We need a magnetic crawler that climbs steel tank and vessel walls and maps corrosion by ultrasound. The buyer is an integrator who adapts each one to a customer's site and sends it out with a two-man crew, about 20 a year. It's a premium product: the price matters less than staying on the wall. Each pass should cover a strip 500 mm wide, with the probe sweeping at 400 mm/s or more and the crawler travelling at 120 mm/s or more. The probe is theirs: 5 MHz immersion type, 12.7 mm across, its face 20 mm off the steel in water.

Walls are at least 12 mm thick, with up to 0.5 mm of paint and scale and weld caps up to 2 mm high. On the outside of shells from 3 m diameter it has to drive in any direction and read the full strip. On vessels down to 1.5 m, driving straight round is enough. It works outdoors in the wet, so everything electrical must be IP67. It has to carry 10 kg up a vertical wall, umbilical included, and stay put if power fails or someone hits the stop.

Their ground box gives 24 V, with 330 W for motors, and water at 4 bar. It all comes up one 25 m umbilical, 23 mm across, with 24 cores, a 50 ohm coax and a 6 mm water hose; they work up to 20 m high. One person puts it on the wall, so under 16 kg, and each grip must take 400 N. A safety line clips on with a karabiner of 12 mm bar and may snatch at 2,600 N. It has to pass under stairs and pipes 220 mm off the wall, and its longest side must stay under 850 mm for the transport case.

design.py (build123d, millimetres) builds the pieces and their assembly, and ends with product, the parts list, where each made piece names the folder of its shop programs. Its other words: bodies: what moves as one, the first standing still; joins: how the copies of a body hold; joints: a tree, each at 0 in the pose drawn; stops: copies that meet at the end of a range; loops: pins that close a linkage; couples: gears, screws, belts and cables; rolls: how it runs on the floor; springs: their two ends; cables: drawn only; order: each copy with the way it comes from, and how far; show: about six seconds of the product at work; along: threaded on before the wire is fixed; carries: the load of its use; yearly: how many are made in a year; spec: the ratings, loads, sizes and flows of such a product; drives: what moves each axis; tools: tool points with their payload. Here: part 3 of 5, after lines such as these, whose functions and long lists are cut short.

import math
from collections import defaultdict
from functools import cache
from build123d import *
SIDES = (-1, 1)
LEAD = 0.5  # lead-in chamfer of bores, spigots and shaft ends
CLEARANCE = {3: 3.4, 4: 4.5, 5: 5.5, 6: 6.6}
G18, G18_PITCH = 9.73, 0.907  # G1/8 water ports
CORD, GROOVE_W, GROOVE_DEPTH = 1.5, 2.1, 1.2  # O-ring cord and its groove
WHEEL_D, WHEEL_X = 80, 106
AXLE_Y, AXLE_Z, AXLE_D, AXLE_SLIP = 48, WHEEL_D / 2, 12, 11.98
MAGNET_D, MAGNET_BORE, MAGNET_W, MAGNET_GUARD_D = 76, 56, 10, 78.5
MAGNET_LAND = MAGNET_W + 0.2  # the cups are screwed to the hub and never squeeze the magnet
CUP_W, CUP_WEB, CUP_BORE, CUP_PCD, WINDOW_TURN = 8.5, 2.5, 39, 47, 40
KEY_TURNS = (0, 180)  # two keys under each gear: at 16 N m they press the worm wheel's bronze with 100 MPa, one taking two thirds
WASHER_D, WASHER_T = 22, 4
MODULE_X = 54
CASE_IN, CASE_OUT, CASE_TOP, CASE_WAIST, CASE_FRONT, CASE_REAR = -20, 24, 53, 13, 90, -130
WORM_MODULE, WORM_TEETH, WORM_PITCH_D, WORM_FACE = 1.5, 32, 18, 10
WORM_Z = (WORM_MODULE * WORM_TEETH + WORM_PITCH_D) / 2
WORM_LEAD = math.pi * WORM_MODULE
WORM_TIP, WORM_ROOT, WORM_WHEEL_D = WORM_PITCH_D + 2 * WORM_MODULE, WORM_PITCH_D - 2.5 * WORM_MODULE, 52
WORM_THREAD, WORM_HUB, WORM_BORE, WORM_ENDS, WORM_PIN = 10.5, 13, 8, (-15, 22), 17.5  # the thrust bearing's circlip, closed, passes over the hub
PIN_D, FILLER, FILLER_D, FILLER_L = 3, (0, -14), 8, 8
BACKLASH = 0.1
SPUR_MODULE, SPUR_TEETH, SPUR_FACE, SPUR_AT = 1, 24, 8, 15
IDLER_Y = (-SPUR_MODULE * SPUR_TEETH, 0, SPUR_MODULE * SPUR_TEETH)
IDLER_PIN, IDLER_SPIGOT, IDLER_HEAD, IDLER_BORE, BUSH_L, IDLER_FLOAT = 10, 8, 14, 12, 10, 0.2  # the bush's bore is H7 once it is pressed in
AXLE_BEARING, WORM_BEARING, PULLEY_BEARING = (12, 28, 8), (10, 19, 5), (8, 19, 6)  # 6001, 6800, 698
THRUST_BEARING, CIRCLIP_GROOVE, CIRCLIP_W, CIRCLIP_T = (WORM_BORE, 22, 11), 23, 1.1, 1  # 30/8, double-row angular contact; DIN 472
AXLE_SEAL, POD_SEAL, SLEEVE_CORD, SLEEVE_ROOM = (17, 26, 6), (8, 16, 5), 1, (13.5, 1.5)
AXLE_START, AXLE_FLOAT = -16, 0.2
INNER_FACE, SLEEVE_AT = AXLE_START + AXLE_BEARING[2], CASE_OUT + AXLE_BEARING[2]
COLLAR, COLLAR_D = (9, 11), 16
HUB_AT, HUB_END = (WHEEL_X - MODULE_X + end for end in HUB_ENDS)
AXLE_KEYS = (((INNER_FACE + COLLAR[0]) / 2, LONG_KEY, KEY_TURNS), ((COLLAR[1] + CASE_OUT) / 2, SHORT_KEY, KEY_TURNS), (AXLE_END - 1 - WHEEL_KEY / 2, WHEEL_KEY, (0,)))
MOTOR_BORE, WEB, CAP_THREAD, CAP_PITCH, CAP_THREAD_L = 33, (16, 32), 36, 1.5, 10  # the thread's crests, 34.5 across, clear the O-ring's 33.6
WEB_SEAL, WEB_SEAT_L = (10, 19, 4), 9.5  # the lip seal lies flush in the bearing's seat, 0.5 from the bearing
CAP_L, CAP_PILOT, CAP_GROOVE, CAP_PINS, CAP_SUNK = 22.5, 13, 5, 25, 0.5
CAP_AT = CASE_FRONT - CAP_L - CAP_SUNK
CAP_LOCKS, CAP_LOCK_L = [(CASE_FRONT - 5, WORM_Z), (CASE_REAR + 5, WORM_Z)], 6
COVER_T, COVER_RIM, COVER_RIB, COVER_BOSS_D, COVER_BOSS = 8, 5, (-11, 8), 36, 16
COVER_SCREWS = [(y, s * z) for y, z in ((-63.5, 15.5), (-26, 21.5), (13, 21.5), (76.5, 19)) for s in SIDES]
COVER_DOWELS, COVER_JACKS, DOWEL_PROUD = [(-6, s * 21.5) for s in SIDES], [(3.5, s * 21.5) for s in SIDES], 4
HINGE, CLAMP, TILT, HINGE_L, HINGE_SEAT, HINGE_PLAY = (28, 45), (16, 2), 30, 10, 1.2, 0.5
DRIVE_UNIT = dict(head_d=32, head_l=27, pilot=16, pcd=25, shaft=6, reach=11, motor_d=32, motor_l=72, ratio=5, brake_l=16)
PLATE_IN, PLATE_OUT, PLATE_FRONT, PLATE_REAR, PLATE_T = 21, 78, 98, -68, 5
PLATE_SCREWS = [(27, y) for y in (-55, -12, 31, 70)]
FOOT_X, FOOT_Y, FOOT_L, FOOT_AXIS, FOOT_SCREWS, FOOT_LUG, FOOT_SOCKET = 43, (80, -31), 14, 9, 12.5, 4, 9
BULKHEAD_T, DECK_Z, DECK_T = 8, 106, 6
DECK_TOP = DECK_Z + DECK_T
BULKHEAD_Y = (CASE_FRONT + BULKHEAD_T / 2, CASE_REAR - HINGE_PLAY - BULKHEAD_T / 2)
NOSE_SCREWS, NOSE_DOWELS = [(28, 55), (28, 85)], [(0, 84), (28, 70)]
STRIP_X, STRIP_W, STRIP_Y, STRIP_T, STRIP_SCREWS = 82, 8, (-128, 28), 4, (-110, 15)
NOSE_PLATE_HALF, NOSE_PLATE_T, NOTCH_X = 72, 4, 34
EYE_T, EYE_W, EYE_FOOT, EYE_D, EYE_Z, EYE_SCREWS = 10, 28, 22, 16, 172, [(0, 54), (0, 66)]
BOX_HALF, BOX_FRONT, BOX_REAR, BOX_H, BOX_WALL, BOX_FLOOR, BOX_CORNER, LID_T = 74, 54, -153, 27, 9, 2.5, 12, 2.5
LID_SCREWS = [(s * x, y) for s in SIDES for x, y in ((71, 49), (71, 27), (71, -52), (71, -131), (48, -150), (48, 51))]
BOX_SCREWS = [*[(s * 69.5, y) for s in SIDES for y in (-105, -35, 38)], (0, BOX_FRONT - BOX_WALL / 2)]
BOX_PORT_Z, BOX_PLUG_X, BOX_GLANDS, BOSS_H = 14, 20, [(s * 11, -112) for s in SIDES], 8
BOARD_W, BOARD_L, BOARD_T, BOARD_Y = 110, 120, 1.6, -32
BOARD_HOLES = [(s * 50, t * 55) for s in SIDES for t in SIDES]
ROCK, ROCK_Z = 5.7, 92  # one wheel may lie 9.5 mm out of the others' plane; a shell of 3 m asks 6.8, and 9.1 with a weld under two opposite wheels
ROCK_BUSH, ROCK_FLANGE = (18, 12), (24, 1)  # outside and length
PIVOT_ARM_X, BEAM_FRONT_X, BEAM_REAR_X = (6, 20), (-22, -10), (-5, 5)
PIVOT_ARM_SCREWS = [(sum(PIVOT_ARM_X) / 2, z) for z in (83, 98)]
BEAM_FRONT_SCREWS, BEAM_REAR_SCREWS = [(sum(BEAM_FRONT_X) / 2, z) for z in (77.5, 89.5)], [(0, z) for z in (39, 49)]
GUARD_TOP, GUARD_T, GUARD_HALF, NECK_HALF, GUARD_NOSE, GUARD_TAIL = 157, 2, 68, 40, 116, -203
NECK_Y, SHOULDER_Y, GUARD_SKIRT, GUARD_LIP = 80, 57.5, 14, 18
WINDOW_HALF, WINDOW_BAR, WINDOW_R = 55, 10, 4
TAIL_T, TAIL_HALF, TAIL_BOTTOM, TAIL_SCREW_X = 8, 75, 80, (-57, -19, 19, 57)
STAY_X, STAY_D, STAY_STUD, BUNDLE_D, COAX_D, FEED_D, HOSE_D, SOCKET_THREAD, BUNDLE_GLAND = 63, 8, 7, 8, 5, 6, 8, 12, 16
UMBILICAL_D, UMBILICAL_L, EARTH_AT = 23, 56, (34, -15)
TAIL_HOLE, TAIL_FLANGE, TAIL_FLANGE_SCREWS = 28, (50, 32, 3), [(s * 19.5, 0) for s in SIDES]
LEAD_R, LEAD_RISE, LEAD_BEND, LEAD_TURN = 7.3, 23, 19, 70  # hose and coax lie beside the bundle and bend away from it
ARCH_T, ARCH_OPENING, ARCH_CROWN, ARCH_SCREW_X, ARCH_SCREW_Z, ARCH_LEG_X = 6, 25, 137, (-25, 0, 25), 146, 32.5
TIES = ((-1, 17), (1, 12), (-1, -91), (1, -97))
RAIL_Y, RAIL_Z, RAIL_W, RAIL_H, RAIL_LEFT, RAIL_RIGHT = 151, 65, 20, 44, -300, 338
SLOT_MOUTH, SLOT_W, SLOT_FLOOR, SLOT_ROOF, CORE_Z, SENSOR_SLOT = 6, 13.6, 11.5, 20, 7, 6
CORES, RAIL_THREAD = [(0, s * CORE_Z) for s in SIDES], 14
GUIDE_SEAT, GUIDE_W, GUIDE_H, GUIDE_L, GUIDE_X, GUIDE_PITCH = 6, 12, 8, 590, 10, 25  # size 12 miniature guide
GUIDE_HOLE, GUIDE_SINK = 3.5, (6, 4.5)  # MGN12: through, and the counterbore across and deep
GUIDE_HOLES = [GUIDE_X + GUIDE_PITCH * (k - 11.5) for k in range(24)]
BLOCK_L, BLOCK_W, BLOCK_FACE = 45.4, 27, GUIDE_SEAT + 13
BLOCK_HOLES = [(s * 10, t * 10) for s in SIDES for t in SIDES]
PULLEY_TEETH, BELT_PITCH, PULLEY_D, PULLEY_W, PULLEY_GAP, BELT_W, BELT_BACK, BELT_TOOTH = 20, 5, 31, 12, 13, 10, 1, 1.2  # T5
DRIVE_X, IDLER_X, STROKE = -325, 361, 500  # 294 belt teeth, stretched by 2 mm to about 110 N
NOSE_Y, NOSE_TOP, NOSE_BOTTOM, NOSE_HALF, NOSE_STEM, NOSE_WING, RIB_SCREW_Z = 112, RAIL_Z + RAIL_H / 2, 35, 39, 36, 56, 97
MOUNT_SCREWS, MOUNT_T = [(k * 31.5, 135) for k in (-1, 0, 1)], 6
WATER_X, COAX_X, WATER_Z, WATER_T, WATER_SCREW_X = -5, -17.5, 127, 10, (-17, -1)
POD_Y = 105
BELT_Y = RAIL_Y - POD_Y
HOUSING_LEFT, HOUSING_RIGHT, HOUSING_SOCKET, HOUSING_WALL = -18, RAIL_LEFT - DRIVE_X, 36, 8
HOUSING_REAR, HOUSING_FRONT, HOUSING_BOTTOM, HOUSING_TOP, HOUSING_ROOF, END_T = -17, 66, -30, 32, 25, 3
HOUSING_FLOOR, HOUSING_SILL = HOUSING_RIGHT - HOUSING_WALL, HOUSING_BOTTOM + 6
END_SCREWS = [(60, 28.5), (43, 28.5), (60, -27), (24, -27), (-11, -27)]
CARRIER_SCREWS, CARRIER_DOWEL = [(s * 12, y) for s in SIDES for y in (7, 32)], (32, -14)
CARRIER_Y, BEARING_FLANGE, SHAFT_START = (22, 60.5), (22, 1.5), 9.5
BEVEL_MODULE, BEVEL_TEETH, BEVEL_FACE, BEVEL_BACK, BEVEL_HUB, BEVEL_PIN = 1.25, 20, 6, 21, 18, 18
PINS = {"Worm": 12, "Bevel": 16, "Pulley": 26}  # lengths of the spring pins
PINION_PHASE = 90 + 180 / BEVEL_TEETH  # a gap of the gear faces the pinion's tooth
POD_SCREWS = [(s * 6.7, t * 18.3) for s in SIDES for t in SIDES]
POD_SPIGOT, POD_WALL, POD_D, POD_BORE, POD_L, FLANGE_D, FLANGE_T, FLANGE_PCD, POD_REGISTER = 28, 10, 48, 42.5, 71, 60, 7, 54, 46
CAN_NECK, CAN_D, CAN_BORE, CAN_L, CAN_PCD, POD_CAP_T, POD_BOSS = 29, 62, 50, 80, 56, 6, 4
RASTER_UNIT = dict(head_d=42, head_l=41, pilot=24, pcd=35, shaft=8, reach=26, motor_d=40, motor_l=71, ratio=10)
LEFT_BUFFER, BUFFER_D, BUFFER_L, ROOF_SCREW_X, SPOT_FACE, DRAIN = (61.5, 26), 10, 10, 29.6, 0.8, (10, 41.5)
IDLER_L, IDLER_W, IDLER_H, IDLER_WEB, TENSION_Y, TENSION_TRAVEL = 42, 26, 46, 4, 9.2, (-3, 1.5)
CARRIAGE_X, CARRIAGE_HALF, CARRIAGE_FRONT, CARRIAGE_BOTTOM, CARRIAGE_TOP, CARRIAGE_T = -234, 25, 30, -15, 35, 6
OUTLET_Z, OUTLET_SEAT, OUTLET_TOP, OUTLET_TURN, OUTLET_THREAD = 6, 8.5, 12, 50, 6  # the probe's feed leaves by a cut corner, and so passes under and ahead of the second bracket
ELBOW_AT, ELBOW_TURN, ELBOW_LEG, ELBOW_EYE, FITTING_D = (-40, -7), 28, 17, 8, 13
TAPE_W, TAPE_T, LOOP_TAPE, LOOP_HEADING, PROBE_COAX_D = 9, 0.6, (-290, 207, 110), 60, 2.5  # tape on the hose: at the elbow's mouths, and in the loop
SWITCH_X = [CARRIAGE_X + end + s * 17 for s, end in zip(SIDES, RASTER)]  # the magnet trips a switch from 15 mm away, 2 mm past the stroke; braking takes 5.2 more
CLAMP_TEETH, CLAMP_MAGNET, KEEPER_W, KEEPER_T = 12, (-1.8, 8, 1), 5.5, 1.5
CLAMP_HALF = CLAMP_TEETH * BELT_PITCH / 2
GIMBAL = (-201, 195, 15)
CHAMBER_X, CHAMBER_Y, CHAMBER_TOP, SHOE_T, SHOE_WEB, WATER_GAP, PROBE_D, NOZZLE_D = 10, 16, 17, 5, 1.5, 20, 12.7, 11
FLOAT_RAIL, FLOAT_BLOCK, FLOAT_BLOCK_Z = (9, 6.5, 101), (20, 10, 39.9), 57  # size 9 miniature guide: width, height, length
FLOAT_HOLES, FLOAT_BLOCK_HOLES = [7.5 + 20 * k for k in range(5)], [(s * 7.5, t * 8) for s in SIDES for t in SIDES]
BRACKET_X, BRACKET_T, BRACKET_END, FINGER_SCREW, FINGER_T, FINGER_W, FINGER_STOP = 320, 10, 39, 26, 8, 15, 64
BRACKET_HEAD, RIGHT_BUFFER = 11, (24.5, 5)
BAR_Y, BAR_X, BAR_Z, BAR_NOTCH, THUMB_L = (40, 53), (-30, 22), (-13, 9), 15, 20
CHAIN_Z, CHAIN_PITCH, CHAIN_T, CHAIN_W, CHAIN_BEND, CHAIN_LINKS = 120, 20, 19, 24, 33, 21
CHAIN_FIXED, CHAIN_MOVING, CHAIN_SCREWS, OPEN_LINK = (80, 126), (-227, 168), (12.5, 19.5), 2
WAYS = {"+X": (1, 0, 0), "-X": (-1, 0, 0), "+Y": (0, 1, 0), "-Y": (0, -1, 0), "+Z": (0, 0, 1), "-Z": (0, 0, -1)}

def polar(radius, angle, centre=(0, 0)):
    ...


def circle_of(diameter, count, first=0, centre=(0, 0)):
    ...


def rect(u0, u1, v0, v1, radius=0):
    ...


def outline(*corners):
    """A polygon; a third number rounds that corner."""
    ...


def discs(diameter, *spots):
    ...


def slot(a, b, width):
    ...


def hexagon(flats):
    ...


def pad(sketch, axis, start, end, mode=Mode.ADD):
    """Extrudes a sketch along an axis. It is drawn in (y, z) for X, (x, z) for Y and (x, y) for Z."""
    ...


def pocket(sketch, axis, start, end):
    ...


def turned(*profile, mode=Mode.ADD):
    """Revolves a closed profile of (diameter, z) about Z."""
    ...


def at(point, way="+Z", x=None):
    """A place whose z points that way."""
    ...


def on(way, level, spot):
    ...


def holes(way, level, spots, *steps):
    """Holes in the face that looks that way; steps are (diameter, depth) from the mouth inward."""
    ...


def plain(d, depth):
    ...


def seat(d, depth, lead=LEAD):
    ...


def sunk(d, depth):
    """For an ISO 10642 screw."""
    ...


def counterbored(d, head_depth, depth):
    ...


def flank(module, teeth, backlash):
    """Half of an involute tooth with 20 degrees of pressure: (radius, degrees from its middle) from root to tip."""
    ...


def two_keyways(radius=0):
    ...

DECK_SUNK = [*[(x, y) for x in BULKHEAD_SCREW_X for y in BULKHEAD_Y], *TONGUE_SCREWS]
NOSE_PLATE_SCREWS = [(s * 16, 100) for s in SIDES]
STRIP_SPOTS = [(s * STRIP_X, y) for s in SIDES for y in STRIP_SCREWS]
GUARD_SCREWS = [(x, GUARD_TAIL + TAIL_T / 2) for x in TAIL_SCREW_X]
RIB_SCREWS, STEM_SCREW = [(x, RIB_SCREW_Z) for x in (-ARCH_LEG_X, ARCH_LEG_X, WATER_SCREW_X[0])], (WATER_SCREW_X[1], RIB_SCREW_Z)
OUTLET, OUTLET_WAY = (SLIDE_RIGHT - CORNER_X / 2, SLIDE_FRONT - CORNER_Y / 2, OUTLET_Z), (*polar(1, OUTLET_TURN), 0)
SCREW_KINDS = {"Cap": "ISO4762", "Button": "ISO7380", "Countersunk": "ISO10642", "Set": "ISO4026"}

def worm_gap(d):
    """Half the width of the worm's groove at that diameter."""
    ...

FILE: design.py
@cache
def make_worm():
    """Single start, right hand, with a hub for its pin"""
    over, run_out, (start, end) = WORM_TIP + 0.6, WORM_THREAD + (WORM_TIP - WORM_HUB) / 2, WORM_ENDS
    with BuildPart() as groove:
        with BuildLine():
            Helix(WORM_LEAD, WORM_LEAD, WORM_PITCH_D / 2)
        with BuildSketch(Plane.XZ):
            Polygon(*[(d / 2, s * worm_gap(d)) for d, s in ((WORM_ROOT, -1), (over, -1), (over, 1), (WORM_ROOT, 1))], align=None)
        sweep(is_frenet=True)
    with BuildPart() as worm:
        turned((WORM_BORE, start), (WORM_HUB, start), (WORM_HUB, -run_out), (WORM_TIP, -WORM_THREAD), (WORM_TIP, WORM_THREAD), (WORM_HUB, run_out),
               (WORM_HUB, end - 1), (WORM_HUB - 2, end), (WORM_BORE, end))
        for k in range(-4, 4):
            add(groove.part.moved(Pos(0, 0, k * WORM_LEAD)), mode=Mode.SUBTRACT)
        holes("+X", WORM_HUB / 2, [(0, WORM_PIN)], *plain(PIN_D, WORM_HUB))
    return worm.part


def hobbed_gap(z):
    """The gap that a hob of the worm's shape leaves in the wheel, at that height from the wheel's middle; the worm lies toward +x."""
    pitch, hob = WORM_MODULE * WORM_TEETH / 2, math.sqrt((WORM_TIP / 2 + WORM_MODULE / 4) ** 2 - z * z)
    thread = lambda reach, s: s * (WORM_LEAD / 2 + BACKLASH - worm_gap(2 * math.hypot(reach, z))) + WORM_LEAD * math.atan2(z, reach) / 2 / math.pi

    def contact(reach, s):
        """The flank touches where its normal meets the pitch point."""
        along = (WORM_PITCH_D / 2 - reach) * 0.01 / (thread(reach + 0.01, s) - thread(reach, s))
        return Vector(WORM_Z - reach, along, z).rotate(Axis.Z, math.degrees((thread(reach, s) - along) / pitch))

    tip = WORM_Z - WORM_WHEEL_D / 2
    lower, upper = ([Vector(WORM_Z - hob, thread(hob, s), z), *[contact(reach, s) for reach in (hob - 0.2, (hob + tip) / 2 + 0.3, tip)]] for s in SIDES)
    with BuildLine() as gap:
        Polyline(upper[1], upper[0], lower[0], lower[1])
        ThreePointArc(*lower[1:])
        Line(lower[3], upper[3])
        ThreePointArc(*upper[:0:-1])
    return Face(gap.wire())


@cache
def make_worm_wheel():
    """Throated, so that it touches the worm along lines"""
    with BuildPart() as gap:
        loft([hobbed_gap(k * (WORM_FACE + 0.4) / 4) for k in range(-2, 3)])
    with BuildPart() as wheel:
        turned((0, INNER_FACE), (17, INNER_FACE), (17, -WORM_FACE / 2), (WORM_WHEEL_D, -WORM_FACE / 2), (WORM_WHEEL_D, WORM_FACE / 2), (22, WORM_FACE / 2), (22, COLLAR[0]), (0, COLLAR[0]))
        Torus(WORM_Z, WORM_PITCH_D / 2 - WORM_MODULE, mode=Mode.SUBTRACT)
        add([gap.part.moved(Rot(0, 0, 360 * k / WORM_TEETH)) for k in range(WORM_TEETH)], mode=Mode.SUBTRACT)
        holes("+Z", COLLAR[0], [(0, 0)], *seat(AXLE_D, COLLAR[0] - INNER_FACE))
        pocket(two_keyways(), "Z", INNER_FACE, COLLAR[0])
    return wheel.part


@cache
def make_bevel_gear():
    """A stock mitre gear; its origin is the cones' apex and its hub lies toward +z."""
    m, radius, half = BEVEL_MODULE, BEVEL_MODULE * BEVEL_TEETH / 2, math.sqrt(0.5)
    cone = radius / half
    small, root = 1 - BEVEL_FACE / cone, (radius - 1.25 * m * half, radius + 1.25 * m * half)
    side = [(r * math.cos(math.radians(a)) - cone, r * math.sin(math.radians(a))) for r, a in flank(m, 2 * cone / m, 0.16)]
    side[0] = (side[0][0] - 0.3, side[0][1])
    side.insert(3, ((side[2][0] + side[3][0]) / 2, (side[2][1] + side[3][1]) / 2 + 0.04))
    heel = [Vector(radius + up * half, s * across, radius - up * half) for s in SIDES for up, across in side[::-s]]
    tooth = Solid.make_loft([Wire.make_polygon([p * k for p in heel]) for k in (small, 1)], ruled=True)
    with BuildPart() as bevel:
        turned((8, root[1] * small + 0.6), (2 * root[0] * small - 1.2, root[1] * small + 0.6), (2 * root[0] * small, root[1] * small), (2 * root[0], root[1]),
               (BEVEL_HUB, root[1] + root[0] - BEVEL_HUB / 2), (BEVEL_HUB, BEVEL_BACK), (8, BEVEL_BACK))
        add([tooth.moved(Rot(0, 0, 360 * k / BEVEL_TEETH)) for k in range(BEVEL_TEETH)])
        holes("+X", BEVEL_HUB / 2, [(0, BEVEL_PIN)], *plain(PIN_D, BEVEL_HUB))
    return bevel.part


@cache
def make_pulley(bore):
    """T5, 20 teeth."""
    root = PULLEY_D / 2 - BELT_TOOTH - 0.05
    with BuildSketch() as teeth:
        Circle(PULLEY_D / 2)
        with PolarLocations(0, PULLEY_TEETH):
            Polygon((root, -0.9), (root + 1.5, -1.6), (root + 1.5, 1.6), (root, 0.9), align=None, mode=Mode.SUBTRACT)
    with BuildPart() as pulley:
        pad(teeth.sketch, "Z", -PULLEY_W / 2, PULLEY_W / 2)
        pocket(discs(bore), "Z", -PULLEY_W / 2, PULLEY_W / 2)
        if bore == PULLEY_BEARING[0]:
            holes("+X", PULLEY_D / 2, [(0, 0)], *plain(PIN_D, PULLEY_D))
    return pulley.part


@cache
def make_belt():
    ends, tips = ((DRIVE_X, 0), (IDLER_X, 0)), PULLEY_D / 2 - BELT_TOOTH
    with BuildPart() as belt:
        pad(slot(*ends, PULLEY_D + 2 * BELT_BACK), "Y", -BELT_W / 2, BELT_W / 2)
        pocket(discs(PULLEY_D, *ends), "Y", -BELT_W / 2, BELT_W / 2)
        pocket(rect(DRIVE_X, IDLER_X, -tips, tips), "Y", -BELT_W / 2, BELT_W / 2)
    return belt.part


def guide_section(play, width=GUIDE_W, height=GUIDE_H, foot=GUIDE_SEAT):
    half, top = width / 2 + play, foot + height + play
    side = (foot, half), (top - 4, half), (top - 3, half - 1), (top - 2, half), (top, half)
    return outline(*[(y, -z) for y, z in side], *reversed(side))


@cache
def make_guide_rail():
    with BuildPart() as guide:
        pad(guide_section(0), "X", GUIDE_X - GUIDE_L / 2, GUIDE_X + GUIDE_L / 2)
        holes("+Y", GUIDE_SEAT + GUIDE_H, [(x, 0) for x in GUIDE_HOLES], *plain(*GUIDE_SINK), (GUIDE_HOLE, GUIDE_SINK[1]), (GUIDE_HOLE, GUIDE_H))
    return guide.part


@cache
def make_guide_block():
    with BuildPart() as block:
        pad(rect(GUIDE_SEAT + 3, BLOCK_FACE, -BLOCK_W / 2, BLOCK_W / 2, 0.8), "X", -BLOCK_L / 2, BLOCK_L / 2)
        pocket(guide_section(0.03), "X", -BLOCK_L / 2, BLOCK_L / 2)
        holes("+Y", BLOCK_FACE, BLOCK_HOLES, *plain(3, 3.5))
    return block.part


@cache
def make_float_rail():
    """Along z; it lies on x = 0."""
    width, height, length = FLOAT_RAIL
    with BuildPart() as guide:
        pad(guide_section(0, width, height, 0), "Z", 0, length)
        holes("+X", height, [(0, z) for z in FLOAT_HOLES], *counterbored(3, 3.5, height))
    return guide.part


@cache
def make_float_block():
    width, height, length = FLOAT_BLOCK
    with BuildPart() as block:
        pad(rect(2, height, -width / 2, width / 2, 0.8), "Z", -length / 2, length / 2)
        pocket(guide_section(0.03, *FLOAT_RAIL[:2], 0), "Z", -length / 2, length / 2)
        holes("+X", height, FLOAT_BLOCK_HOLES, *plain(3, 3))
    return block.part


@cache
def make_chain_link(heel=True, toe=True, outer_bar=True):
    """It hangs by its heel at the origin on the pins of the link before, and bends toward +y. Without heel or toe it is an end bracket."""
    half, top, seam = CHAIN_T / 2, CHAIN_W / 2, CHAIN_W / 2 - 1.9
    start, end = (5 if heel else -2), (CHAIN_PITCH - 5 if toe else CHAIN_PITCH + 2)
    with BuildPart() as link:
        for s in SIDES:
            outer, inner, both = (sorted((s * a, s * b)) for a, b in ((seam + 0.1, top), (top - 3.8, seam - 0.1), (top - 3.8, top)))
            pad(rect(*((start, end) if s < 0 or heel and toe else (5, 9.9) if heel else (10.1, 15)), -half, half), "Z", *both)
            if heel:
                pocket(discs(CHAIN_T + 0.4), "Z", *both)
            if toe:
                pocket(discs(CHAIN_T + 0.4, (CHAIN_PITCH, 0)), "Z", *both)
                pad(slot((CHAIN_PITCH - 0.5, 0), (CHAIN_PITCH, 0), CHAIN_T), "Z", *inner)
                pad(discs(5, (CHAIN_PITCH, 0)), "Z", *both)
            if heel:
                pad(slot((0, 0), (0.5, 0), CHAIN_T), "Z", *outer)
                pocket(discs(5.2), "Z", *outer)
        pad(rect(7, 13, half - 1.4, half), "Z", 3.8 - top, top - 3.8)
        if outer_bar:
            pad(rect(*((2.5, 17.5) if heel and toe else (7, 13)), -half, 1.4 - half), "Z", 3.9 - top, top - 3.9)
            pad(rect(7, 13, -half, 1.4 - half), "Z", 3.8 - top, top - 3.8)
        if not (heel and toe):
            spots = [(CHAIN_PITCH - d if toe else d, -1.5) for d in CHAIN_SCREWS]
            pad(rect(*((-2, 11) if toe else (9, CHAIN_PITCH + 2)), -half, half), "Z", -top - 2, -top)
            holes("+Z", 3.8 - top, spots, *sunk(3, 5.8))
    return link.part


FITTING_L = 9.5  # from a male elbow's seat to its leg

@cache
def make_male_elbow(tube=HOSE_D):
    """G1/8 toward -z, the push-in leg along +x."""
    with BuildPart() as elbow:
        pad(hexagon(12), "Z", 0, 2.8)
        turned((0, -4.5), (G18, -4.5), (G18, 0), (11, 0), (11, FITTING_L + 3), (8, FITTING_L + 5.5), (0, FITTING_L + 5.5))
        pad(discs(FITTING_D - 1, (0, FITTING_L)), "X", 0, 15)
        pocket(discs(tube + 0.2, (0, FITTING_L)), "X", 5, 15)
        pocket(discs(5, (0, FITTING_L)), "X", 0, 5)
        pocket(discs(5.4), "Z", -4.5, FITTING_L + 2.6)
    return elbow.part


@cache
def make_union_elbow():
    """Legs along +x and +y, and an eye between them."""
    with BuildPart() as elbow:
        pad(rect(-4, ELBOW_EYE + 3.5, -4, ELBOW_EYE + 3.5, 3.5), "Z", -FITTING_D / 2, 4)
        for axis in "XY":
            pad(discs(FITTING_D - 0.4), axis, -3, ELBOW_LEG)
        for axis, bore in (("X", 5), ("Y", 5.4)):
            pocket(discs(8.2), axis, 6, ELBOW_LEG)
            pocket(discs(bore), axis, -2.8, 6)
        holes("+Z", FITTING_D, [(ELBOW_EYE, ELBOW_EYE)], (6, 0), (6, FITTING_D - 4), (3.2, FITTING_D - 4), (3.2, 2 * FITTING_D))
    return elbow.part


@cache
def make_check_valve():
    """Its stem plugs into an 8 mm fitting; it keeps the water column standing."""
    with BuildPart() as valve:
        turned((5, -10), (8.2, -10), (8.2, 0.5), (11, 0.5), (FITTING_D, 2), (FITTING_D, 16), (11, 18), (8.2, 18), (8.2, 8), (5, 8))
    return valve.part


@cache
def make_small_fitting():
    """M5 for 4 mm tube."""
    with BuildPart() as fitting:
        turned((2.4, -4), (5, -4), (5, 0), (7.8, 0), (7.8, 11), (6.5, 13), (4.2, 13), (4.2, 4), (2.4, 4))
    return fitting.part


@cache
def make_coax_union():
    """M6 x 0.75 through the block, with a plug on each end."""
    with BuildPart() as union:
        turned((0, -WATER_T - 10), (5, -WATER_T - 10), (6, -WATER_T - 8), (6, 0), (8.5, 0), (8.5, 2), (7, 2), (7, 8), (4, 11), (0, 11))
    return union.part


@cache
def make_socket():
    """Keyed, M12 x 1, with its own seal under the flange. The shell is the same for 3 and 8 contacts."""
    with BuildPart() as socket:
        turned((6.2, -BOX_WALL), (SOCKET_THREAD, -BOX_WALL), (SOCKET_THREAD, 0), (15.5, 0), (15.5, 2.5), (10.5, 2.5), (10.5, 8), (7.5, 8), (7.5, 2), (6.2, 2))
    return socket.part


PLUG_END = 34
O_RINGS = {"Cap": 30, "Flange": 43, "Pod": 47, "Probe": 12.2}


@cache
def make_plug():
    with BuildPart() as plug:
        turned((0, 2), (7.5, 2), (7.5, 8), (11.5, 8), (11.5, 20), (10.5, 20), (10.5, 22), (11.5, 22), (11.5, 30), (9, PLUG_END), (6.2, PLUG_END), (6.2, 22), (0, 22))
    return plug.part


@cache
def make_umbilical_tail():
    """Moulded round core bundle, coax and hose, on a stainless flange that takes their strain members; its sleeve lines the plate's hole. Drawn as one piece"""
    width, height, t = TAIL_FLANGE
    with BuildPart() as tail:
        pad(rect(-width / 2, width / 2, -height / 2, height / 2, 10), "Z", 0, t)
        pad(discs(UMBILICAL_D), "Z", t, UMBILICAL_L)
        turned((TAIL_HOLE - 0.2, 0), (TAIL_HOLE - 0.2, -TAIL_T), (TAIL_HOLE - 2, -TAIL_T), (UMBILICAL_D, 0))
        holes("+Z", t, TAIL_FLANGE_SCREWS, *plain(CLEARANCE[4], t))
        for d, spot in ((BUNDLE_D, (0, 0)), (COAX_D, polar(LEAD_R, 180 - LEAD_RISE)), (FEED_D, polar(LEAD_R, LEAD_RISE))):
            pocket(discs(d + 0.1, spot), "Z", 0, UMBILICAL_L)
    return tail.part


EARTH_L = 8


@cache
def make_earth_socket():
    """M5, with a boot over its outer end."""
    with BuildPart() as socket:
        turned((0, -TAIL_T - 10), (4, -TAIL_T - 10), (5, -TAIL_T - 9), (5, 0), (8, 0), (8, 2), (5, 2), (3.5, EARTH_L), (0, EARTH_L))
    return socket.part


@cache
def make_umbilical_connector():
    """The locking sleeve round the contacts, the coax and the water coupling."""
    with BuildPart() as connector:
        turned((0, 0), (26, 0), (29, 2), (29, 44), (26, 46), (26, 52), (24, 53), (21, 53), (21, 38), (0, 38))
        pad(discs(1.5, *circle_of(16, 15), *circle_of(10.5, 9)), "Z", 38, 46)
        pad(discs(5), "Z", 38, 49)
    return connector.part


@cache
def make_thumb_screw():
    """DIN 653 M4."""
    with BuildPart() as screw:
        turned((0, -THUMB_L), (3.2, -THUMB_L), (4, 0.4 - THUMB_L), (4, 0), (15, 0), (16, LEAD), (16, 3), (15, 3.5), (0, 3.5))
    return screw.part


@cache
def make_buffer():
    with BuildPart() as buffer:
        turned((0, -4.5), (4, -4.5), (4, 0), (BUFFER_D - 0.2, 0), (BUFFER_D - 0.2, BUFFER_L - 1.5), (BUFFER_D - 3, BUFFER_L), (0, BUFFER_L))
    return buffer.part


@cache
def make_limit_switch():
    """A potted reed switch. It is slid along the rail's slot until it trips at the right place, and then bonded."""
    with BuildPart() as switch:
        pad(rect(0.5, SENSOR_SLOT, -SENSOR_SLOT / 2, SENSOR_SLOT / 2, 0.5), "X", -12.5, 12.5)
    return switch.part


PROBE_L, PROBE_COLLAR = 32, CHAMBER_TOP + GIMBAL[2] - WATER_GAP


@cache
def make_probe():
    """z = 0 is its face; the coax leaves along +x."""
    with BuildPart() as probe:
        turned((0, 0), (PROBE_D - 0.6, 0), (PROBE_D, 0.3), (PROBE_D, PROBE_COLLAR), (16, PROBE_COLLAR), (16, PROBE_COLLAR + 3), (PROBE_D, PROBE_COLLAR + 3), (PROBE_D, PROBE_L - 1), (PROBE_D - 2, PROBE_L), (0, PROBE_L))
        pad(discs(5, (0, PROBE_L - 5)), "X", 0, 12)
    return probe.part


@cache
def make_cable_tie():
    """Round the guard's side strip; z = 0 is the guard's top."""
    with BuildPart() as tie:
        pad(rect(WINDOW_HALF - 0.7, GUARD_HALF + 0.7, -GUARD_SKIRT - 0.7, 0.7, 1.2), "Y", -1.25, 1.25)
        pad(rect(WINDOW_HALF - 4.5, WINDOW_HALF - 0.2, -3, 1), "Y", -2.2, 2.2)
        pocket(rect(WINDOW_HALF, GUARD_HALF, -GUARD_SKIRT, 0), "Y", -2.2, 2.2)
    return tie.part


@cache
def make_tape(coax=False):
    """A few turns round the hose, or round hose and coax; the coax lies toward +x."""
    def round_them(more):
        with BuildSketch() as section:
            Circle(HOSE_D / 2 + more)
            if coax:
                add(slot((0, 0), ((HOSE_D + PROBE_COAX_D) / 2, 0), PROBE_COAX_D + 2 * more))
        return section.sketch

    with BuildPart() as tape:
        pad(round_them(0.05 + TAPE_T), "Z", 0, TAPE_W)
        pocket(round_them(0.05), "Z", 0, TAPE_W)
    return tape.part


# ---------------------------------------------------------------- where each copy goes, in the order of assembly

PLACES, BODIES, JOINS, SCREWS = defaultdict(list), defaultdict(list, chassis=[]), [], {}
# Every screw without a lock nut goes in with medium thread locker.
SIDE_NAME = {-1: "left", 1: "right"}


def put(piece, body, *places):
    """Places copies of a piece on a body, and gives their names."""
    names = [f"{piece}-{len(PLACES[piece]) + k + 1}" for k in range(len(places))]
    PLACES[piece] += places
    BODIES[body] += names
    return names


def step(names, way=None, travel=30, **more):
    return {"put": names, **({"from": list(WAYS.get(way, way)), "travel": travel} if way else {}), **more}


def group(name, steps, way=None, travel=30, **more):
    """Steps that build something aside, and the step that brings it in."""
    return [{"group": name, "steps": steps}, step(["@" + name], way, travel, **more)]


def join(names, other, how="press"):
    JOINS.extend([name, other[0], how] for name in names)
    return names


def screws(kind, d, length, body, way, *points):
    """Drives screws whose heads look that way."""
    piece = f"{kind} screw M{d}x{length}"
    SCREWS[piece] = SCREW_KINDS[kind], d, length
    return step(put(piece, body, *[at(point, way) for point in points]), way, length + 6)


def bearing(name, place, turning, fixed, inner_turns=True):
    return put(f"{name} inner ring", turning if inner_turns else fixed, place) + put(f"{name} outer ring", fixed if inner_turns else turning, place)


def gearmotor(name, place, fixed, output, rotor):
    return [copy for part, body in (("gearhead", fixed), ("gearhead shaft", output), ("motor", fixed), ("rotor", rotor), ("encoder", fixed))
            for copy in put(f"{name} {part}", body, place)]


def pinned(name, body, place, hub, shaft):
    """Drives a spring pin along that place's x, through a hub and its shaft."""
    pin = join(join(put(f"{name} pin", body, place * at((-PINS[name] / 2, 0, 0), "+X")), hub), shaft)
    return step(pin, tuple((place * Pos(1, 0, 0)).position - place.position), PINS[name] + 6)


def module_point(s, u, y, w):
    return s * (MODULE_X + u), y, AXLE_Z + w


def drive_module(s):
    side = SIDE_NAME[s]
    module, worm_body, out, into = f"{side} module", f"{side} worm", "+X" if s > 0 else "-X", "-X" if s > 0 else "+X"
    p = lambda u, y, w: module_point(s, u, y, w)
    axial = lambda u, y, turn=0: at(p(u, y, 0), out, "+Z") * Rot(0, 0, turn)
    lengthwise = lambda y, way="+Y": at(p(0, y, WORM_Z), way, "+Z")
    case = put(f"Drive case {side}", module, Pos(p(0, 0, 0)))
    motor = gearmotor("Drive", lengthwise(WEB[0]), module, worm_body, f"{side} rotor") + put("Drive brake", module, lengthwise(WEB[0]))
    floating = bearing("Worm bearing", lengthwise(WEB[1] - WEB_SEAT_L), worm_body, module)
    join(floating[1:], case)
    mounts = [at(p(u, WEB[1], w), "+Y") for u, w in circle_of(DRIVE_UNIT["pcd"], 4, 45, (0, WORM_Z))]
    steps = [step(case), step(floating, "+Y", 75), step(join(put("Web seal", module, lengthwise(WEB[1], "-Y")), case), "+Y", 75)]

    def cap(piece, place):
        """O-rings are stretched over their spigots"""
        return [step(put(piece, module, place)), step(put("Cap O-ring", module, place * Pos(0, 0, CAP_GROOVE + GROOVE_W / 2)), in_place="opened")]

    cover = put("Drive cover", module, at(p(CASE_OUT, 0, 0), out, "+Y"))
    cover_steps = [step(cover)]
    for end, y in (("front", AXLE_Y), ("rear", -AXLE_Y)):
        wheel = f"{side} {end} wheel"
        axle = put("Axle", wheel, axial(0, y))
        inner, outer = (bearing("Axle bearing", axial(u, y), wheel, module) for u in (AXLE_START, CASE_OUT))
        join(inner[:1], axle)  # pressed journals are k5 and housings H7, drawn at their nominal sizes
        keys = lambda turn: put("Short key", wheel, axial(AXLE_KEYS[1][0], y, turn)) + (put("Long key", wheel, axial(AXLE_KEYS[0][0], y, turn)) if end == "front" else [])
        parts = [step(axle), *[step(keys(turn), way, 10) for turn, way in zip(KEY_TURNS, ("+Z", "-Z"))],
                 step(put("Worm wheel" if end == "front" else "Axle spacer", wheel, axial(0, y)), into, 30), step(inner, into, 12), step(put("Axle gear", wheel, axial(SPUR_AT, y)), out, 55)]
        steps += group(f"{side} {end} axle", parts, out, 60)
        cover_steps += [step(outer, into, 12), step(join(put("Axle seal", module, axial(CASE_OUT + COVER_BOSS - AXLE_SEAL[2], y)), cover), out, 12)]
    for k, y in enumerate(IDLER_Y):
        idler = put("Idler gear", f"{side} idler {k + 1}", axial(SPUR_AT, y, (k + 1) % 2 * 180 / SPUR_TEETH))
        bush = join(put("Idler bush", f"{side} idler {k + 1}", axial(CASE_OUT - BUSH_L - IDLER_FLOAT / 2, y)), idler)
        cover_steps += group(f"{side} idler {k + 1}", [step(idler), step(bush, into, 12), step(join(put("Idler pin", module, axial(CASE_OUT, y)), cover), into, 24)], into, 24)
    cover_steps.append(step(put("Cover O-ring", module, at(p(CASE_OUT + GROOVE_DEPTH - CORD / 2, 0, 0), out, "+Y")), into, 6))
    steps.append(step(join(put("Dowel 4x10", module, *[at(p(CASE_OUT + DOWEL_PROUD - 10, y, w), out) for y, w in COVER_DOWELS]), case), out, 15))
    steps += group(f"{side} cover", cover_steps, out, 60)  # it slides on by hand, while the axles are still free to turn and find their mesh
    steps.append(screws("Cap", 3, 10, module, out, *[p(CASE_OUT + COVER_RIM, y, w) for y, w in COVER_SCREWS]))
    # The web's seal and these screws keep the grease from motor, encoder and brake. Their heads stand beside the worm wheel, so it goes in first
    steps += [step(motor, "-Y", 170), step(put("Web screw", module, *mounts), "+Y", 85)]
    middle, ring, tip = lengthwise(AXLE_Y), AXLE_Y + WORM_ENDS[1], AXLE_Y + WORM_ENDS[1] + THRUST_BEARING[2]
    shaft, worm = put("Worm shaft", worm_body, middle), put("Worm", worm_body, middle)
    cartridge = [step(shaft), step(worm, "+Y", 50), pinned("Worm", worm_body, middle * Pos(0, 0, WORM_PIN), worm, shaft),
                 step(bearing("Thrust bearing", lengthwise(ring), worm_body, module), "+Y", 15), step(put("Thrust washer", worm_body, lengthwise(tip)), "+Y", 5),
                 screws("Button", 4, 8, worm_body, "+Y", p(0, tip + 1, WORM_Z)), *group(f"{side} worm cap", cap("Worm cap", lengthwise(CAP_AT)), "+Y", 20),
                 step(put("Circlip", module, lengthwise(ring - CIRCLIP_T)), in_place="opened")]
    steps += group(worm_body, cartridge, "+Y", 80)
    steps += group(f"{side} motor cap", [*cap("Motor cap", lengthwise(CASE_REAR + CAP_L + CAP_SUNK, "-Y")), step(put("Gland", module, lengthwise(CASE_REAR + CAP_SUNK, "-Y")), "-Y", 20)], "-Y", 30)
    steps += [step(put("Cap lock", module, *[at(p(CAP_THREAD / 2 + CAP_LOCK_L, y, w), out) for y, w in CAP_LOCKS]), out, 25),
              step(put("Filler plug", module, at(p(FILLER[0], CASE_FRONT, FILLER[1]), "+Y")), "+Y", 12)]  # over 40 g of synthetic fluid gear grease
    top = CASE_TOP + PLATE_T
    steps += [step(put(f"Side plate {side}", module, Pos(p(0, 0, CASE_TOP))), "+Z", 10), screws("Countersunk", 4, 12, module, "+Z", *[p(u, y, top) for u, y in PLATE_SCREWS])]
    turn = Rot(0, 0, 90 - 90 * s)
    steps += group(f"{side} handle", [step(put("Handle", module, Pos(p(FOOT_X + FOOT_L / 2 - FOOT_SOCKET, sum(FOOT_Y) / 2, top + FOOT_AXIS)) * turn)),
                                      step(put("Handle foot", module, *[Pos(p(FOOT_X, y, top)) * turn for y in FOOT_Y]), into, 15),
                                      screws("Button", 5, 12, module, into, *[p(FOOT_X - FOOT_L / 2, y, top + FOOT_AXIS) for y in FOOT_Y])], "+Z", 20)
    steps.append(screws("Button", 4, 8, module, "+Z", *[p(FOOT_X, y + t * FOOT_SCREWS, top + FOOT_LUG) for y in FOOT_Y for t in SIDES]))
    steps = group(module, steps, path=[[0, 0, -8], [s * 110, 0, 0]])
    if s < 0:
        y = BULKHEAD_Y[1] - BULKHEAD_T / 2
        steps += [step(put("Rear cheek", "rocker", Pos(0, y, 0)), "-Y", 30), screws("Countersunk", 4, 16, "rocker", "-Y", *[(x, y, z) for x, z in BEAM_REAR_SCREWS])]
    for way, y in (("+Y", CASE_FRONT + HINGE_L - HINGE_SEAT), ("-Y", CASE_REAR - HINGE_L + HINGE_SEAT)):
        steps.append(step(put("Hinge screw", module, at(p(HINGE[0], y, HINGE[1]), way)), way, 24))
    face = CASE_FRONT + BULKHEAD_T
    return steps + [step(put("Clamp washer", module, at(p(CLAMP[0], face, CLAMP[1]), "+Y")), "+Y", 6), screws("Cap", 6, 20, module, "+Y", p(CLAMP[0], face + 3, CLAMP[1]))]


def wheels(s):
    side, out, into, steps = SIDE_NAME[s], "+X" if s > 0 else "-X", "-X" if s > 0 else "+X", []
    for end, y in (("front", AXLE_Y), ("rear", -AXLE_Y)):
        wheel = f"{side} {end} wheel"
        axial = lambda u: at(module_point(s, u, y, 0), out, "+Z")
        middle = axial(WHEEL_X - MODULE_X)
        hub, magnet = put("Wheel hub", wheel, middle), put("Ring magnet", wheel, middle * Pos(0, 0, -MAGNET_W / 2))
        parts = [step(hub), step(join(magnet, hub, "glue"), out, 25), step(join(put("Magnet guard", wheel, middle), magnet, "glue"), out, 25)]
        for way, cup in ((into, middle * Rot(0, 180, 0) * Pos(0, 0, MAGNET_LAND / 2)), (out, middle * Pos(0, 0, MAGNET_LAND / 2))):
            parts += [step(put("Pole cup", wheel, cup), way, 15), screws("Button", 4, 10, wheel, way, *[(cup * Pos(*xy, CUP_WEB)).position for xy in circle_of(CUP_PCD, 3)])]
        steps += [step(put("Sleeve O-ring", wheel, axial(SLEEVE_AT + SLEEVE_ROOM[1] / 2)), out, 35), step(put("Seal sleeve", wheel, axial(SLEEVE_AT)), out, 35),
                  step(put("Wheel key", wheel, axial(AXLE_KEYS[2][0])), "+Z", 8), *group(wheel, parts, out, 35),
                  step(put("Wheel washer", wheel, axial(HUB_END)), out, 12), screws("Countersunk", 5, 12, wheel, out, axial(HUB_END + WASHER_T).position)]
    return steps


def chassis():
    c, nose_top, face = "chassis", DECK_TOP + NOSE_PLATE_T, CASE_FRONT + BULKHEAD_T
    block = put("Nose block", c, Pos())
    steps = [step(block), step(put("Nose arch", c, Pos(0, GUARD_NOSE, NOSE_TOP)), "+Z", 25), step(put("Water block", c, Pos(0, GUARD_NOSE, NOSE_TOP)), "+Y", 20),
             screws("Countersunk", 4, 10, c, "-Y", *[(x, NOSE_Y, z) for x, z in RIB_SCREWS]), screws("Countersunk", 4, 25, c, "-Y", on("-Y", face, STEM_SCREW)),
             step(join(put("Dowel 5x12", c, *[at((x, face - DOWEL_PROUD, z), "+Y") for x, z in NOSE_DOWELS]), block), "-Y", 20),
             *group("bulkhead", [step(put("Bulkhead", c, Pos(0, CASE_FRONT, 0))), step(put("Pivot arm", c, Pos()), "-Y", 10),
                                 screws("Countersunk", 6, 16, c, "+Y", *[(x, face, z) for x, z in PIVOT_ARM_SCREWS])], "-Y", 15),
             screws("Countersunk", 6, 16, c, "-Y", *[(x, CASE_FRONT, z) for x, z in NOSE_SCREWS]),
             step(put("Deck", c, Pos(0, 0, DECK_Z)), "-Y", 20), step(put("Rear bulkhead", c, Pos(0, BULKHEAD_Y[1] - BULKHEAD_T / 2, 0)), "-Z", 15),
             screws("Countersunk", 4, 12, c, "+Z", *[(x, y, DECK_TOP) for x, y in DECK_SUNK]),
             step(put("Nose plate", c, Pos(0, 0, DECK_TOP)), "-Y", 20), screws("Countersunk", 4, 10, c, "+Z", *[(x, y, nose_top) for x, y in NOSE_PLATE_SCREWS]),
             step(put("Tether eye", c, Pos()), "+Z", 75), screws("Cap", 6, 40, c, "-Y", *[(x, CASE_FRONT - EYE_FOOT, z) for x, z in EYE_SCREWS]),
             step(put("Edge strip", c, *[Pos(s * STRIP_X, 0, DECK_TOP) for s in SIDES]), "+Z", 10),
             screws("Countersunk", 3, 10, c, "+Z", *[(x, y, DECK_TOP + STRIP_T) for x, y in STRIP_SPOTS])]
    board = DECK_TOP + BOSS_H + 1
    steps += [step(put("Junction box", c, Pos(0, 0, DECK_TOP)), "+Z", 40), screws("Countersunk", 4, 12, c, "-Z", *[(x, y, DECK_Z) for x, y in BOX_SCREWS]),
              step(put("Gland", c, *[at((x, y, DECK_TOP), "-Z") for x, y in BOX_GLANDS]), "-Z", 15), *[step(put(socket, c, place), "+Y", 12) for _, socket, place in box_ports()],
              step(put("Terminal board", c, Pos(0, BOARD_Y, board)), "+Z", 30), screws("Button", 3, 6, c, "+Z", *[(x, y + BOARD_Y, board + BOARD_T) for x, y in BOARD_HOLES])]
    return steps


def rocker():
    c, r, flange = "chassis", "rocker", ROCK_FLANGE[1]
    axial = lambda x, way="+X": at((x, 0, ROCK_Z), way)
    beam = put("Rocker beam", r, Pos())
    parts = [step(beam), step(join(put("Rocker bush", r, axial(BEAM_FRONT_X[0] - flange)), beam), "-X", 15), step(join(put("Rocker bush", r, axial(BEAM_REAR_X[1] + flange, "-X")), beam), "+X", 15),
             step(put("Front cheek", r, Pos(0, CASE_FRONT, 0)), "+Y", 10), screws("Countersunk", 5, 16, r, "+Y", *[(x, CASE_FRONT + BULKHEAD_T, z) for x, z in BEAM_FRONT_SCREWS])]
    return [*group(r, parts, path=[[-30, 0, 0], [0, 0, -90]]), step(join(put("Rocker pin", c, axial(PIVOT_ARM_X[0])), ["Pivot arm-1"]), "-X", 50),
            step(put("Clamp washer", c, axial(PIVOT_ARM_X[1])), "+X", 6), screws("Button", 6, 16, c, "+X", (PIVOT_ARM_X[1] + 3, 0, ROCK_Z))]


def box_ports():
    """Plug, socket and place: the raster drive's on the left, the limit switches' on the right."""
    return [(*pair, at((s * BOX_PLUG_X, BOX_FRONT, DECK_TOP + BOX_PORT_Z), "+Y")) for s, pair in zip(SIDES, (("Plug", "Socket"), ("Signal plug", "Signal socket")))]


def plumbing():
    """After the arm is clamped, since the front elbow stands over the clamp's middle screw. The arm's two plugs come up through the deck's notches."""
    c, front, rear = "chassis", at((WATER_X, GUARD_NOSE + WATER_T, WATER_Z), "+Y"), at((WATER_X, GUARD_NOSE, WATER_Z), "-Y")
    elbow = put("Male elbow", c, front)
    return [*[plug_in(place, [f"{socket}-1"], "+Y", plug) for plug, socket, place in box_ports()],
            step(elbow, "+Y", 12), step(put("Feed elbow", c, rear), "-Y", 8), step(put("Coax union", c, at((COAX_X, GUARD_NOSE + WATER_T, WATER_Z), "+Y")), "+Y", 25),
            step(join(put("Check valve", c, front * at((15, 0, FITTING_L), "+X")), elbow), "+X", 15)]  # the elbow's collet grips the valve's stem


def plug_in(place, socket, way, plug="Plug"):
    return step(join(put(plug, "chassis", place), socket), way, 12)  # a push-pull latch holds the plug


def tail_and_guard():
    """The lid goes on only now, when every lead is on the board."""
    c, port, sunk_in = "chassis", DECK_TOP + BOX_PORT_Z, GROOVE_DEPTH - CORD / 2
    steps = [step(put("Umbilical gland", c, at((0, BOX_REAR, port), "-Y")), "-Y", 15),
             step(put("Tail stay", c, *[at((s * STAY_X, BOX_REAR, port), "-Y") for s in SIDES]), "-Y", 15)]
    steps += [step(put("Tail plate", c, Pos(0, GUARD_TAIL, port)), "-Y", 15), screws("Countersunk", 4, 16, c, "-Y", *[(s * STAY_X, GUARD_TAIL, port) for s in SIDES]),
              step(put("Umbilical tail", c, at((0, GUARD_TAIL, port), "-Y")) + put("Umbilical connector", c, at((0, GUARD_TAIL - UMBILICAL_L, port), "-Y")), "-Y", 25),
              screws("Button", 4, 10, c, "-Y", *[(x, GUARD_TAIL - TAIL_FLANGE[2], port + z) for x, z in TAIL_FLANGE_SCREWS]),
              step(put("Earth socket", c, at((EARTH_AT[0], GUARD_TAIL, port + EARTH_AT[1]), "-Y")), "-Y", 22),
              step(put("Lid O-ring", c, Pos(0, 0, DECK_TOP + BOX_H - sunk_in)), "+Z", 8), step(put("Lid", c, Pos(0, 0, DECK_TOP + BOX_H)), "+Z", 20),
              screws("Button", 3, 8, c, "+Z", *[(x, y, DECK_TOP + BOX_H + LID_T) for x, y in LID_SCREWS])]
    guard = put("Guard", c, Pos(0, 0, GUARD_TOP - GUARD_T))
    return steps + [step(guard, "+Z", 50), screws("Button", 4, 10, c, "+Z", *[(x, y, GUARD_TOP) for x, y in GUARD_SCREWS]),
                    screws("Button", 4, 16, c, "+Y", *[(x, GUARD_NOSE + ARCH_T, ARCH_SCREW_Z) for x in ARCH_SCREW_X]),
                    step(put("Lock nut M4", c, *[at((x, GUARD_NOSE - GUARD_T, ARCH_SCREW_Z), "-Y") for x in ARCH_SCREW_X]), "-Y", 10),
                    step(join(put("Cable tie", c, *[Pos(0, y, GUARD_TOP) * Rot(0, 0, 90 - 90 * s) for s, y in TIES]), guard, "tie"), in_place="tied")]


def arm_point(x, y, z):
    return x, RAIL_Y + y, RAIL_Z + z


def drive_point(x, y, z):
    return DRIVE_X + x, POD_Y + y, RAIL_Z + z


def carriage_point(x, y, z):
    return arm_point(CARRIAGE_X + x, y, z)


def raster_pod():
    c, pinion = "chassis", "raster pinion"
    pod = at(drive_point(HOUSING_RIGHT, 0, 0), "+X")
    can, cap = pod * Pos(0, 0, POD_L), pod * Pos(0, 0, POD_L + CAN_L)
    spots = lambda place, pattern, z: [(place * Pos(*xy, z)).position for xy in pattern]
    tube = put("Pod tube", c, pod)
    motor, apex = gearmotor("Raster", at(drive_point(HOUSING_RIGHT + POD_WALL, 0, 0), "-X", "+Z"), c, pinion, "raster rotor"), at(drive_point(0, 0, 0), "+X", "+Z")
    bevel = put("Bevel gear", pinion, apex)
    steps = [step(tube), step(motor, "+X", 100),
             step(put("Sealing screw", c, *[at(spot, "-X") for spot in spots(pod, circle_of(RASTER_UNIT["pcd"], 4, 45), 3.5)]), "-X", 16),
             step(join(put("Pod seal", c, at(drive_point(HOUSING_RIGHT - 3, 0, 0), "+X")), tube), "-X", 25),  # open toward the gears' grease and the water
             step(bevel, "-X", 20), pinned("Bevel", pinion, apex * Pos(0, 0, BEVEL_PIN), bevel, motor[1:2]),
             step(put("Flange O-ring", c, can * Pos(0, 0, CORD / 2 - 4)), "+X", 80), step(put("Pod can", c, can), "+X", 85),
             screws("Cap", 3, 12, c, "-X", *spots(can, circle_of(FLANGE_PCD, 6, 30), -FLANGE_T))]
    port = cap * Pos(0, 0, POD_CAP_T + POD_BOSS)
    socket = put("Socket", c, port)
    steps += group("pod cap", [step(put("Pod cap", c, cap)), step(put("Pod O-ring", c, cap * Pos(0, 0, -2.5 - GROOVE_W / 2)), in_place="opened"),
                               step(socket, "+X", 12), plug_in(port, socket, "+X")], "+X", 15)
    return group("raster pod", steps + [screws("Cap", 3, 12, c, "+X", *spots(cap, circle_of(CAN_PCD, 6, 30), POD_CAP_T))], "+X", 25)


def pulley_unit():
    """The front bearing is pressed on to the bare shaft, and the rear one while the shaft's head stands on the anvil. Both outer rings slide into the carrier."""
    c, turning, (rear, front) = "chassis", "pulley", CARRIER_Y
    axial = lambda y: at(drive_point(0, y, 0), "+Y", "+X")
    carrier, shaft = put("Pulley carrier", c, Pos(drive_point(0, 0, 0))), put("Pulley shaft", turning, axial(0) * Rot(0, 0, PINION_PHASE))
    first, second = (bearing("Flanged bearing", place, turning, c) for place in (axial(rear), axial(front) * Rot(180, 0, 0)))
    join([first[0], second[0]], shaft)
    phase = Rot(0, 0, PINION_PHASE)
    pulley, bevel = put("Drive pulley", turning, axial(BELT_Y) * phase), put("Bevel gear", turning, axial(0) * phase)
    dowel = join(put("Dowel 4x10", c, at(drive_point(HOUSING_FLOOR + DOWEL_PROUD - 10, *CARRIER_DOWEL), "+X")), carrier)
    return group("pulley unit", [step(carrier), step(dowel, "+X", 12), step(pulley, "-Z", 45),
                                 *group("pulley shaft", [step(shaft), step(second, "-Y", 55)], "+Y", 60), step(first, "-Y", 25),
                                 pinned("Pulley", turning, axial(BELT_Y) * phase, pulley, shaft), *[step(put("Shim", turning, axial(rear - t)), "-Y", 15) for t in (0.5, 1)],
                                 step(bevel, "-Y", 20), pinned("Bevel", turning, axial(BEVEL_PIN) * phase, bevel, shaft)], "-X", 45)

def arm():
    c, car = "chassis", "carriage"
    on_rail, drive = Pos(arm_point(0, 0, 0)), Pos(drive_point(0, 0, 0))
    rail, floor = put("Rail", c, on_rail), HOUSING_FLOOR
    steps = [step(rail), step(put("Guide rail", c, on_rail), "+Y", 15), screws("Cap", 3, 8, c, "+Y", *[arm_point(x, GUIDE_SEAT + GUIDE_H - GUIDE_SINK[1], 0) for x in GUIDE_HOLES]),
             step(put("Guide block", car, Pos(carriage_point(0, 0, 0))), "-X", 95)]
    clamp = put("Belt clamp", car, Pos(carriage_point(0, 0, 0)))
    magnet = join(put("Switch magnet", car, Pos(carriage_point(0, CLAMP_MAGNET[0], SLOT_FLOOR + 0.4))), clamp, "glue")
    steps += [*group("belt clamp", [step(clamp), step(magnet, "-Z", 5)], "-X", 95), step(put("Slot nut", c, Pos(arm_point(DRIVE_X + ROOF_SCREW_X, 0, SLOT_ROOF))), "-X", 15),
              step(put("Slot nut", c, Pos(arm_point(BRACKET_X, 0, SLOT_ROOF))), "+X", 30),
              step(join(put("Limit switch", c, *[Pos(arm_point(x, -RAIL_W / 2, SENSOR_SLOT / 2)) for x in SWITCH_X]), rail, "glue"), "-Y", 10),
              step(put("Drive housing", c, drive), "-X", 15), screws("Countersunk", 5, 20, c, "-X", *[drive_point(floor, BELT_Y, z) for _, z in CORES]),
              screws("Button", 5, 14, c, "+Z", drive_point(ROOF_SCREW_X, BELT_Y, HOUSING_TOP - SPOT_FACE)),
              step(put("Buffer", c, at(drive_point(HOUSING_SOCKET, *LEFT_BUFFER), "+X")), "+X", 8), *raster_pod(),
              screws("Countersunk", 4, 12, c, "-X", *[drive_point(floor, y, z) for y, z in POD_SCREWS]), *pulley_unit(),
              screws("Button", 4, 12, c, "+Z", *[drive_point(x, y, HOUSING_TOP) for x, y in CARRIER_SCREWS]),
              step(put("Idler housing", c, Pos(arm_point(RAIL_RIGHT, 0, 0))), "+X", 15), screws("Countersunk", 5, 16, c, "+X", *[arm_point(RAIL_RIGHT + IDLER_WEB, *yz) for yz in CORES])]
    axial = lambda y: at(arm_point(IDLER_X, y, 0), "+Y", "+X")
    idler = put("Idler pulley", "idler pulley", axial(0))
    first, second = (bearing("Pulley bearing", axial(y), "idler pulley", c, False) for y in (-PULLEY_W / 2, 0))
    join([first[1], second[1]], idler)
    shims = put("Shim", c, axial(-PULLEY_GAP / 2), axial(PULLEY_W / 2))
    end = RAIL_RIGHT + IDLER_L
    steps += [*group("idler", [step(idler), step(first, "-Y", 10), step(second, "+Y", 10), step(shims[:1], "-Y", 5), step(shims[1:], "+Y", 5)], "+X", 40),
              step(put("Idler axle", c, axial(0)), "+Y", 30), step(put("Belt", c, on_rail), in_place="threaded"),
              step(put("Belt keeper", car, Pos(carriage_point(0, 0, PULLEY_D / 2 + BELT_BACK))), path=[[2 * CLAMP_HALF + 2, 0, 0], [0, 0, 15]]),
              step(put("Idler cover", c, at(arm_point(end, 0, 0), "+X")), "+X", 8), screws("Countersunk", 3, 25, c, "+X", *[arm_point(end + END_T, s * TENSION_Y, 0) for s in SIDES]),
              step(put("Housing cover", c, at(drive_point(HOUSING_LEFT - END_T, 0, 0), "+X")), "-X", 8),
              screws("Cap", 3, 8, c, "-X", *[drive_point(HOUSING_LEFT - END_T, y, z) for y, z in END_SCREWS])]
    b = lambda x, y, z: arm_point(BRACKET_X + x, y, RAIL_H / 2 + z)
    steps += group("second bracket", [step(put("Bracket arm", c, Pos(b(0, 0, 0)))), step(put("Bracket finger", c, Pos(b(0, 0, 0))), "-Z", 10),
                                      screws("Button", 4, 16, c, "+Z", b(0, FINGER_SCREW, BRACKET_T)), step(put("Buffer", c, at(b(-BRACKET_HEAD, *RIGHT_BUFFER), "-X")), "-X", 8),
                                      step(put("Cross bar", c, Pos(b(0, 0, 0))), "+Y", 55), screws("Cap", 4, 8, c, "+Z", b(0, FINGER_STOP, 0)),
                                      step(put("Thumb screw", c, at(b(FINGER_W / 2 + THUMB_L, sum(BAR_Y) / 2, -FINGER_T / 2), "+X")), "+X", 20)], "+Z", 25)
    steps.append(screws("Button", 5, 14, c, "+Z", b(0, 0, BRACKET_T - SPOT_FACE)))
    y = MOUNT_SCREWS[0][1]
    return [*group("arm", steps, path=[[0, 0, 3.5], [0, 90, 0]]), step(put("Clamp plate", c, Pos(0, y, NOSE_TOP)), "+Z", 10),
            screws("Button", 6, 16, c, "+Z", *[(x, y, NOSE_TOP + MOUNT_T) for x, y in MOUNT_SCREWS])]


def gimbal_point(x, y, z):
    return GIMBAL[0] + x, GIMBAL[1] + y, GIMBAL[2] + z


def outlet_point(out):
    return carriage_point(*polar(out, OUTLET_TURN, OUTLET), OUTLET_Z)
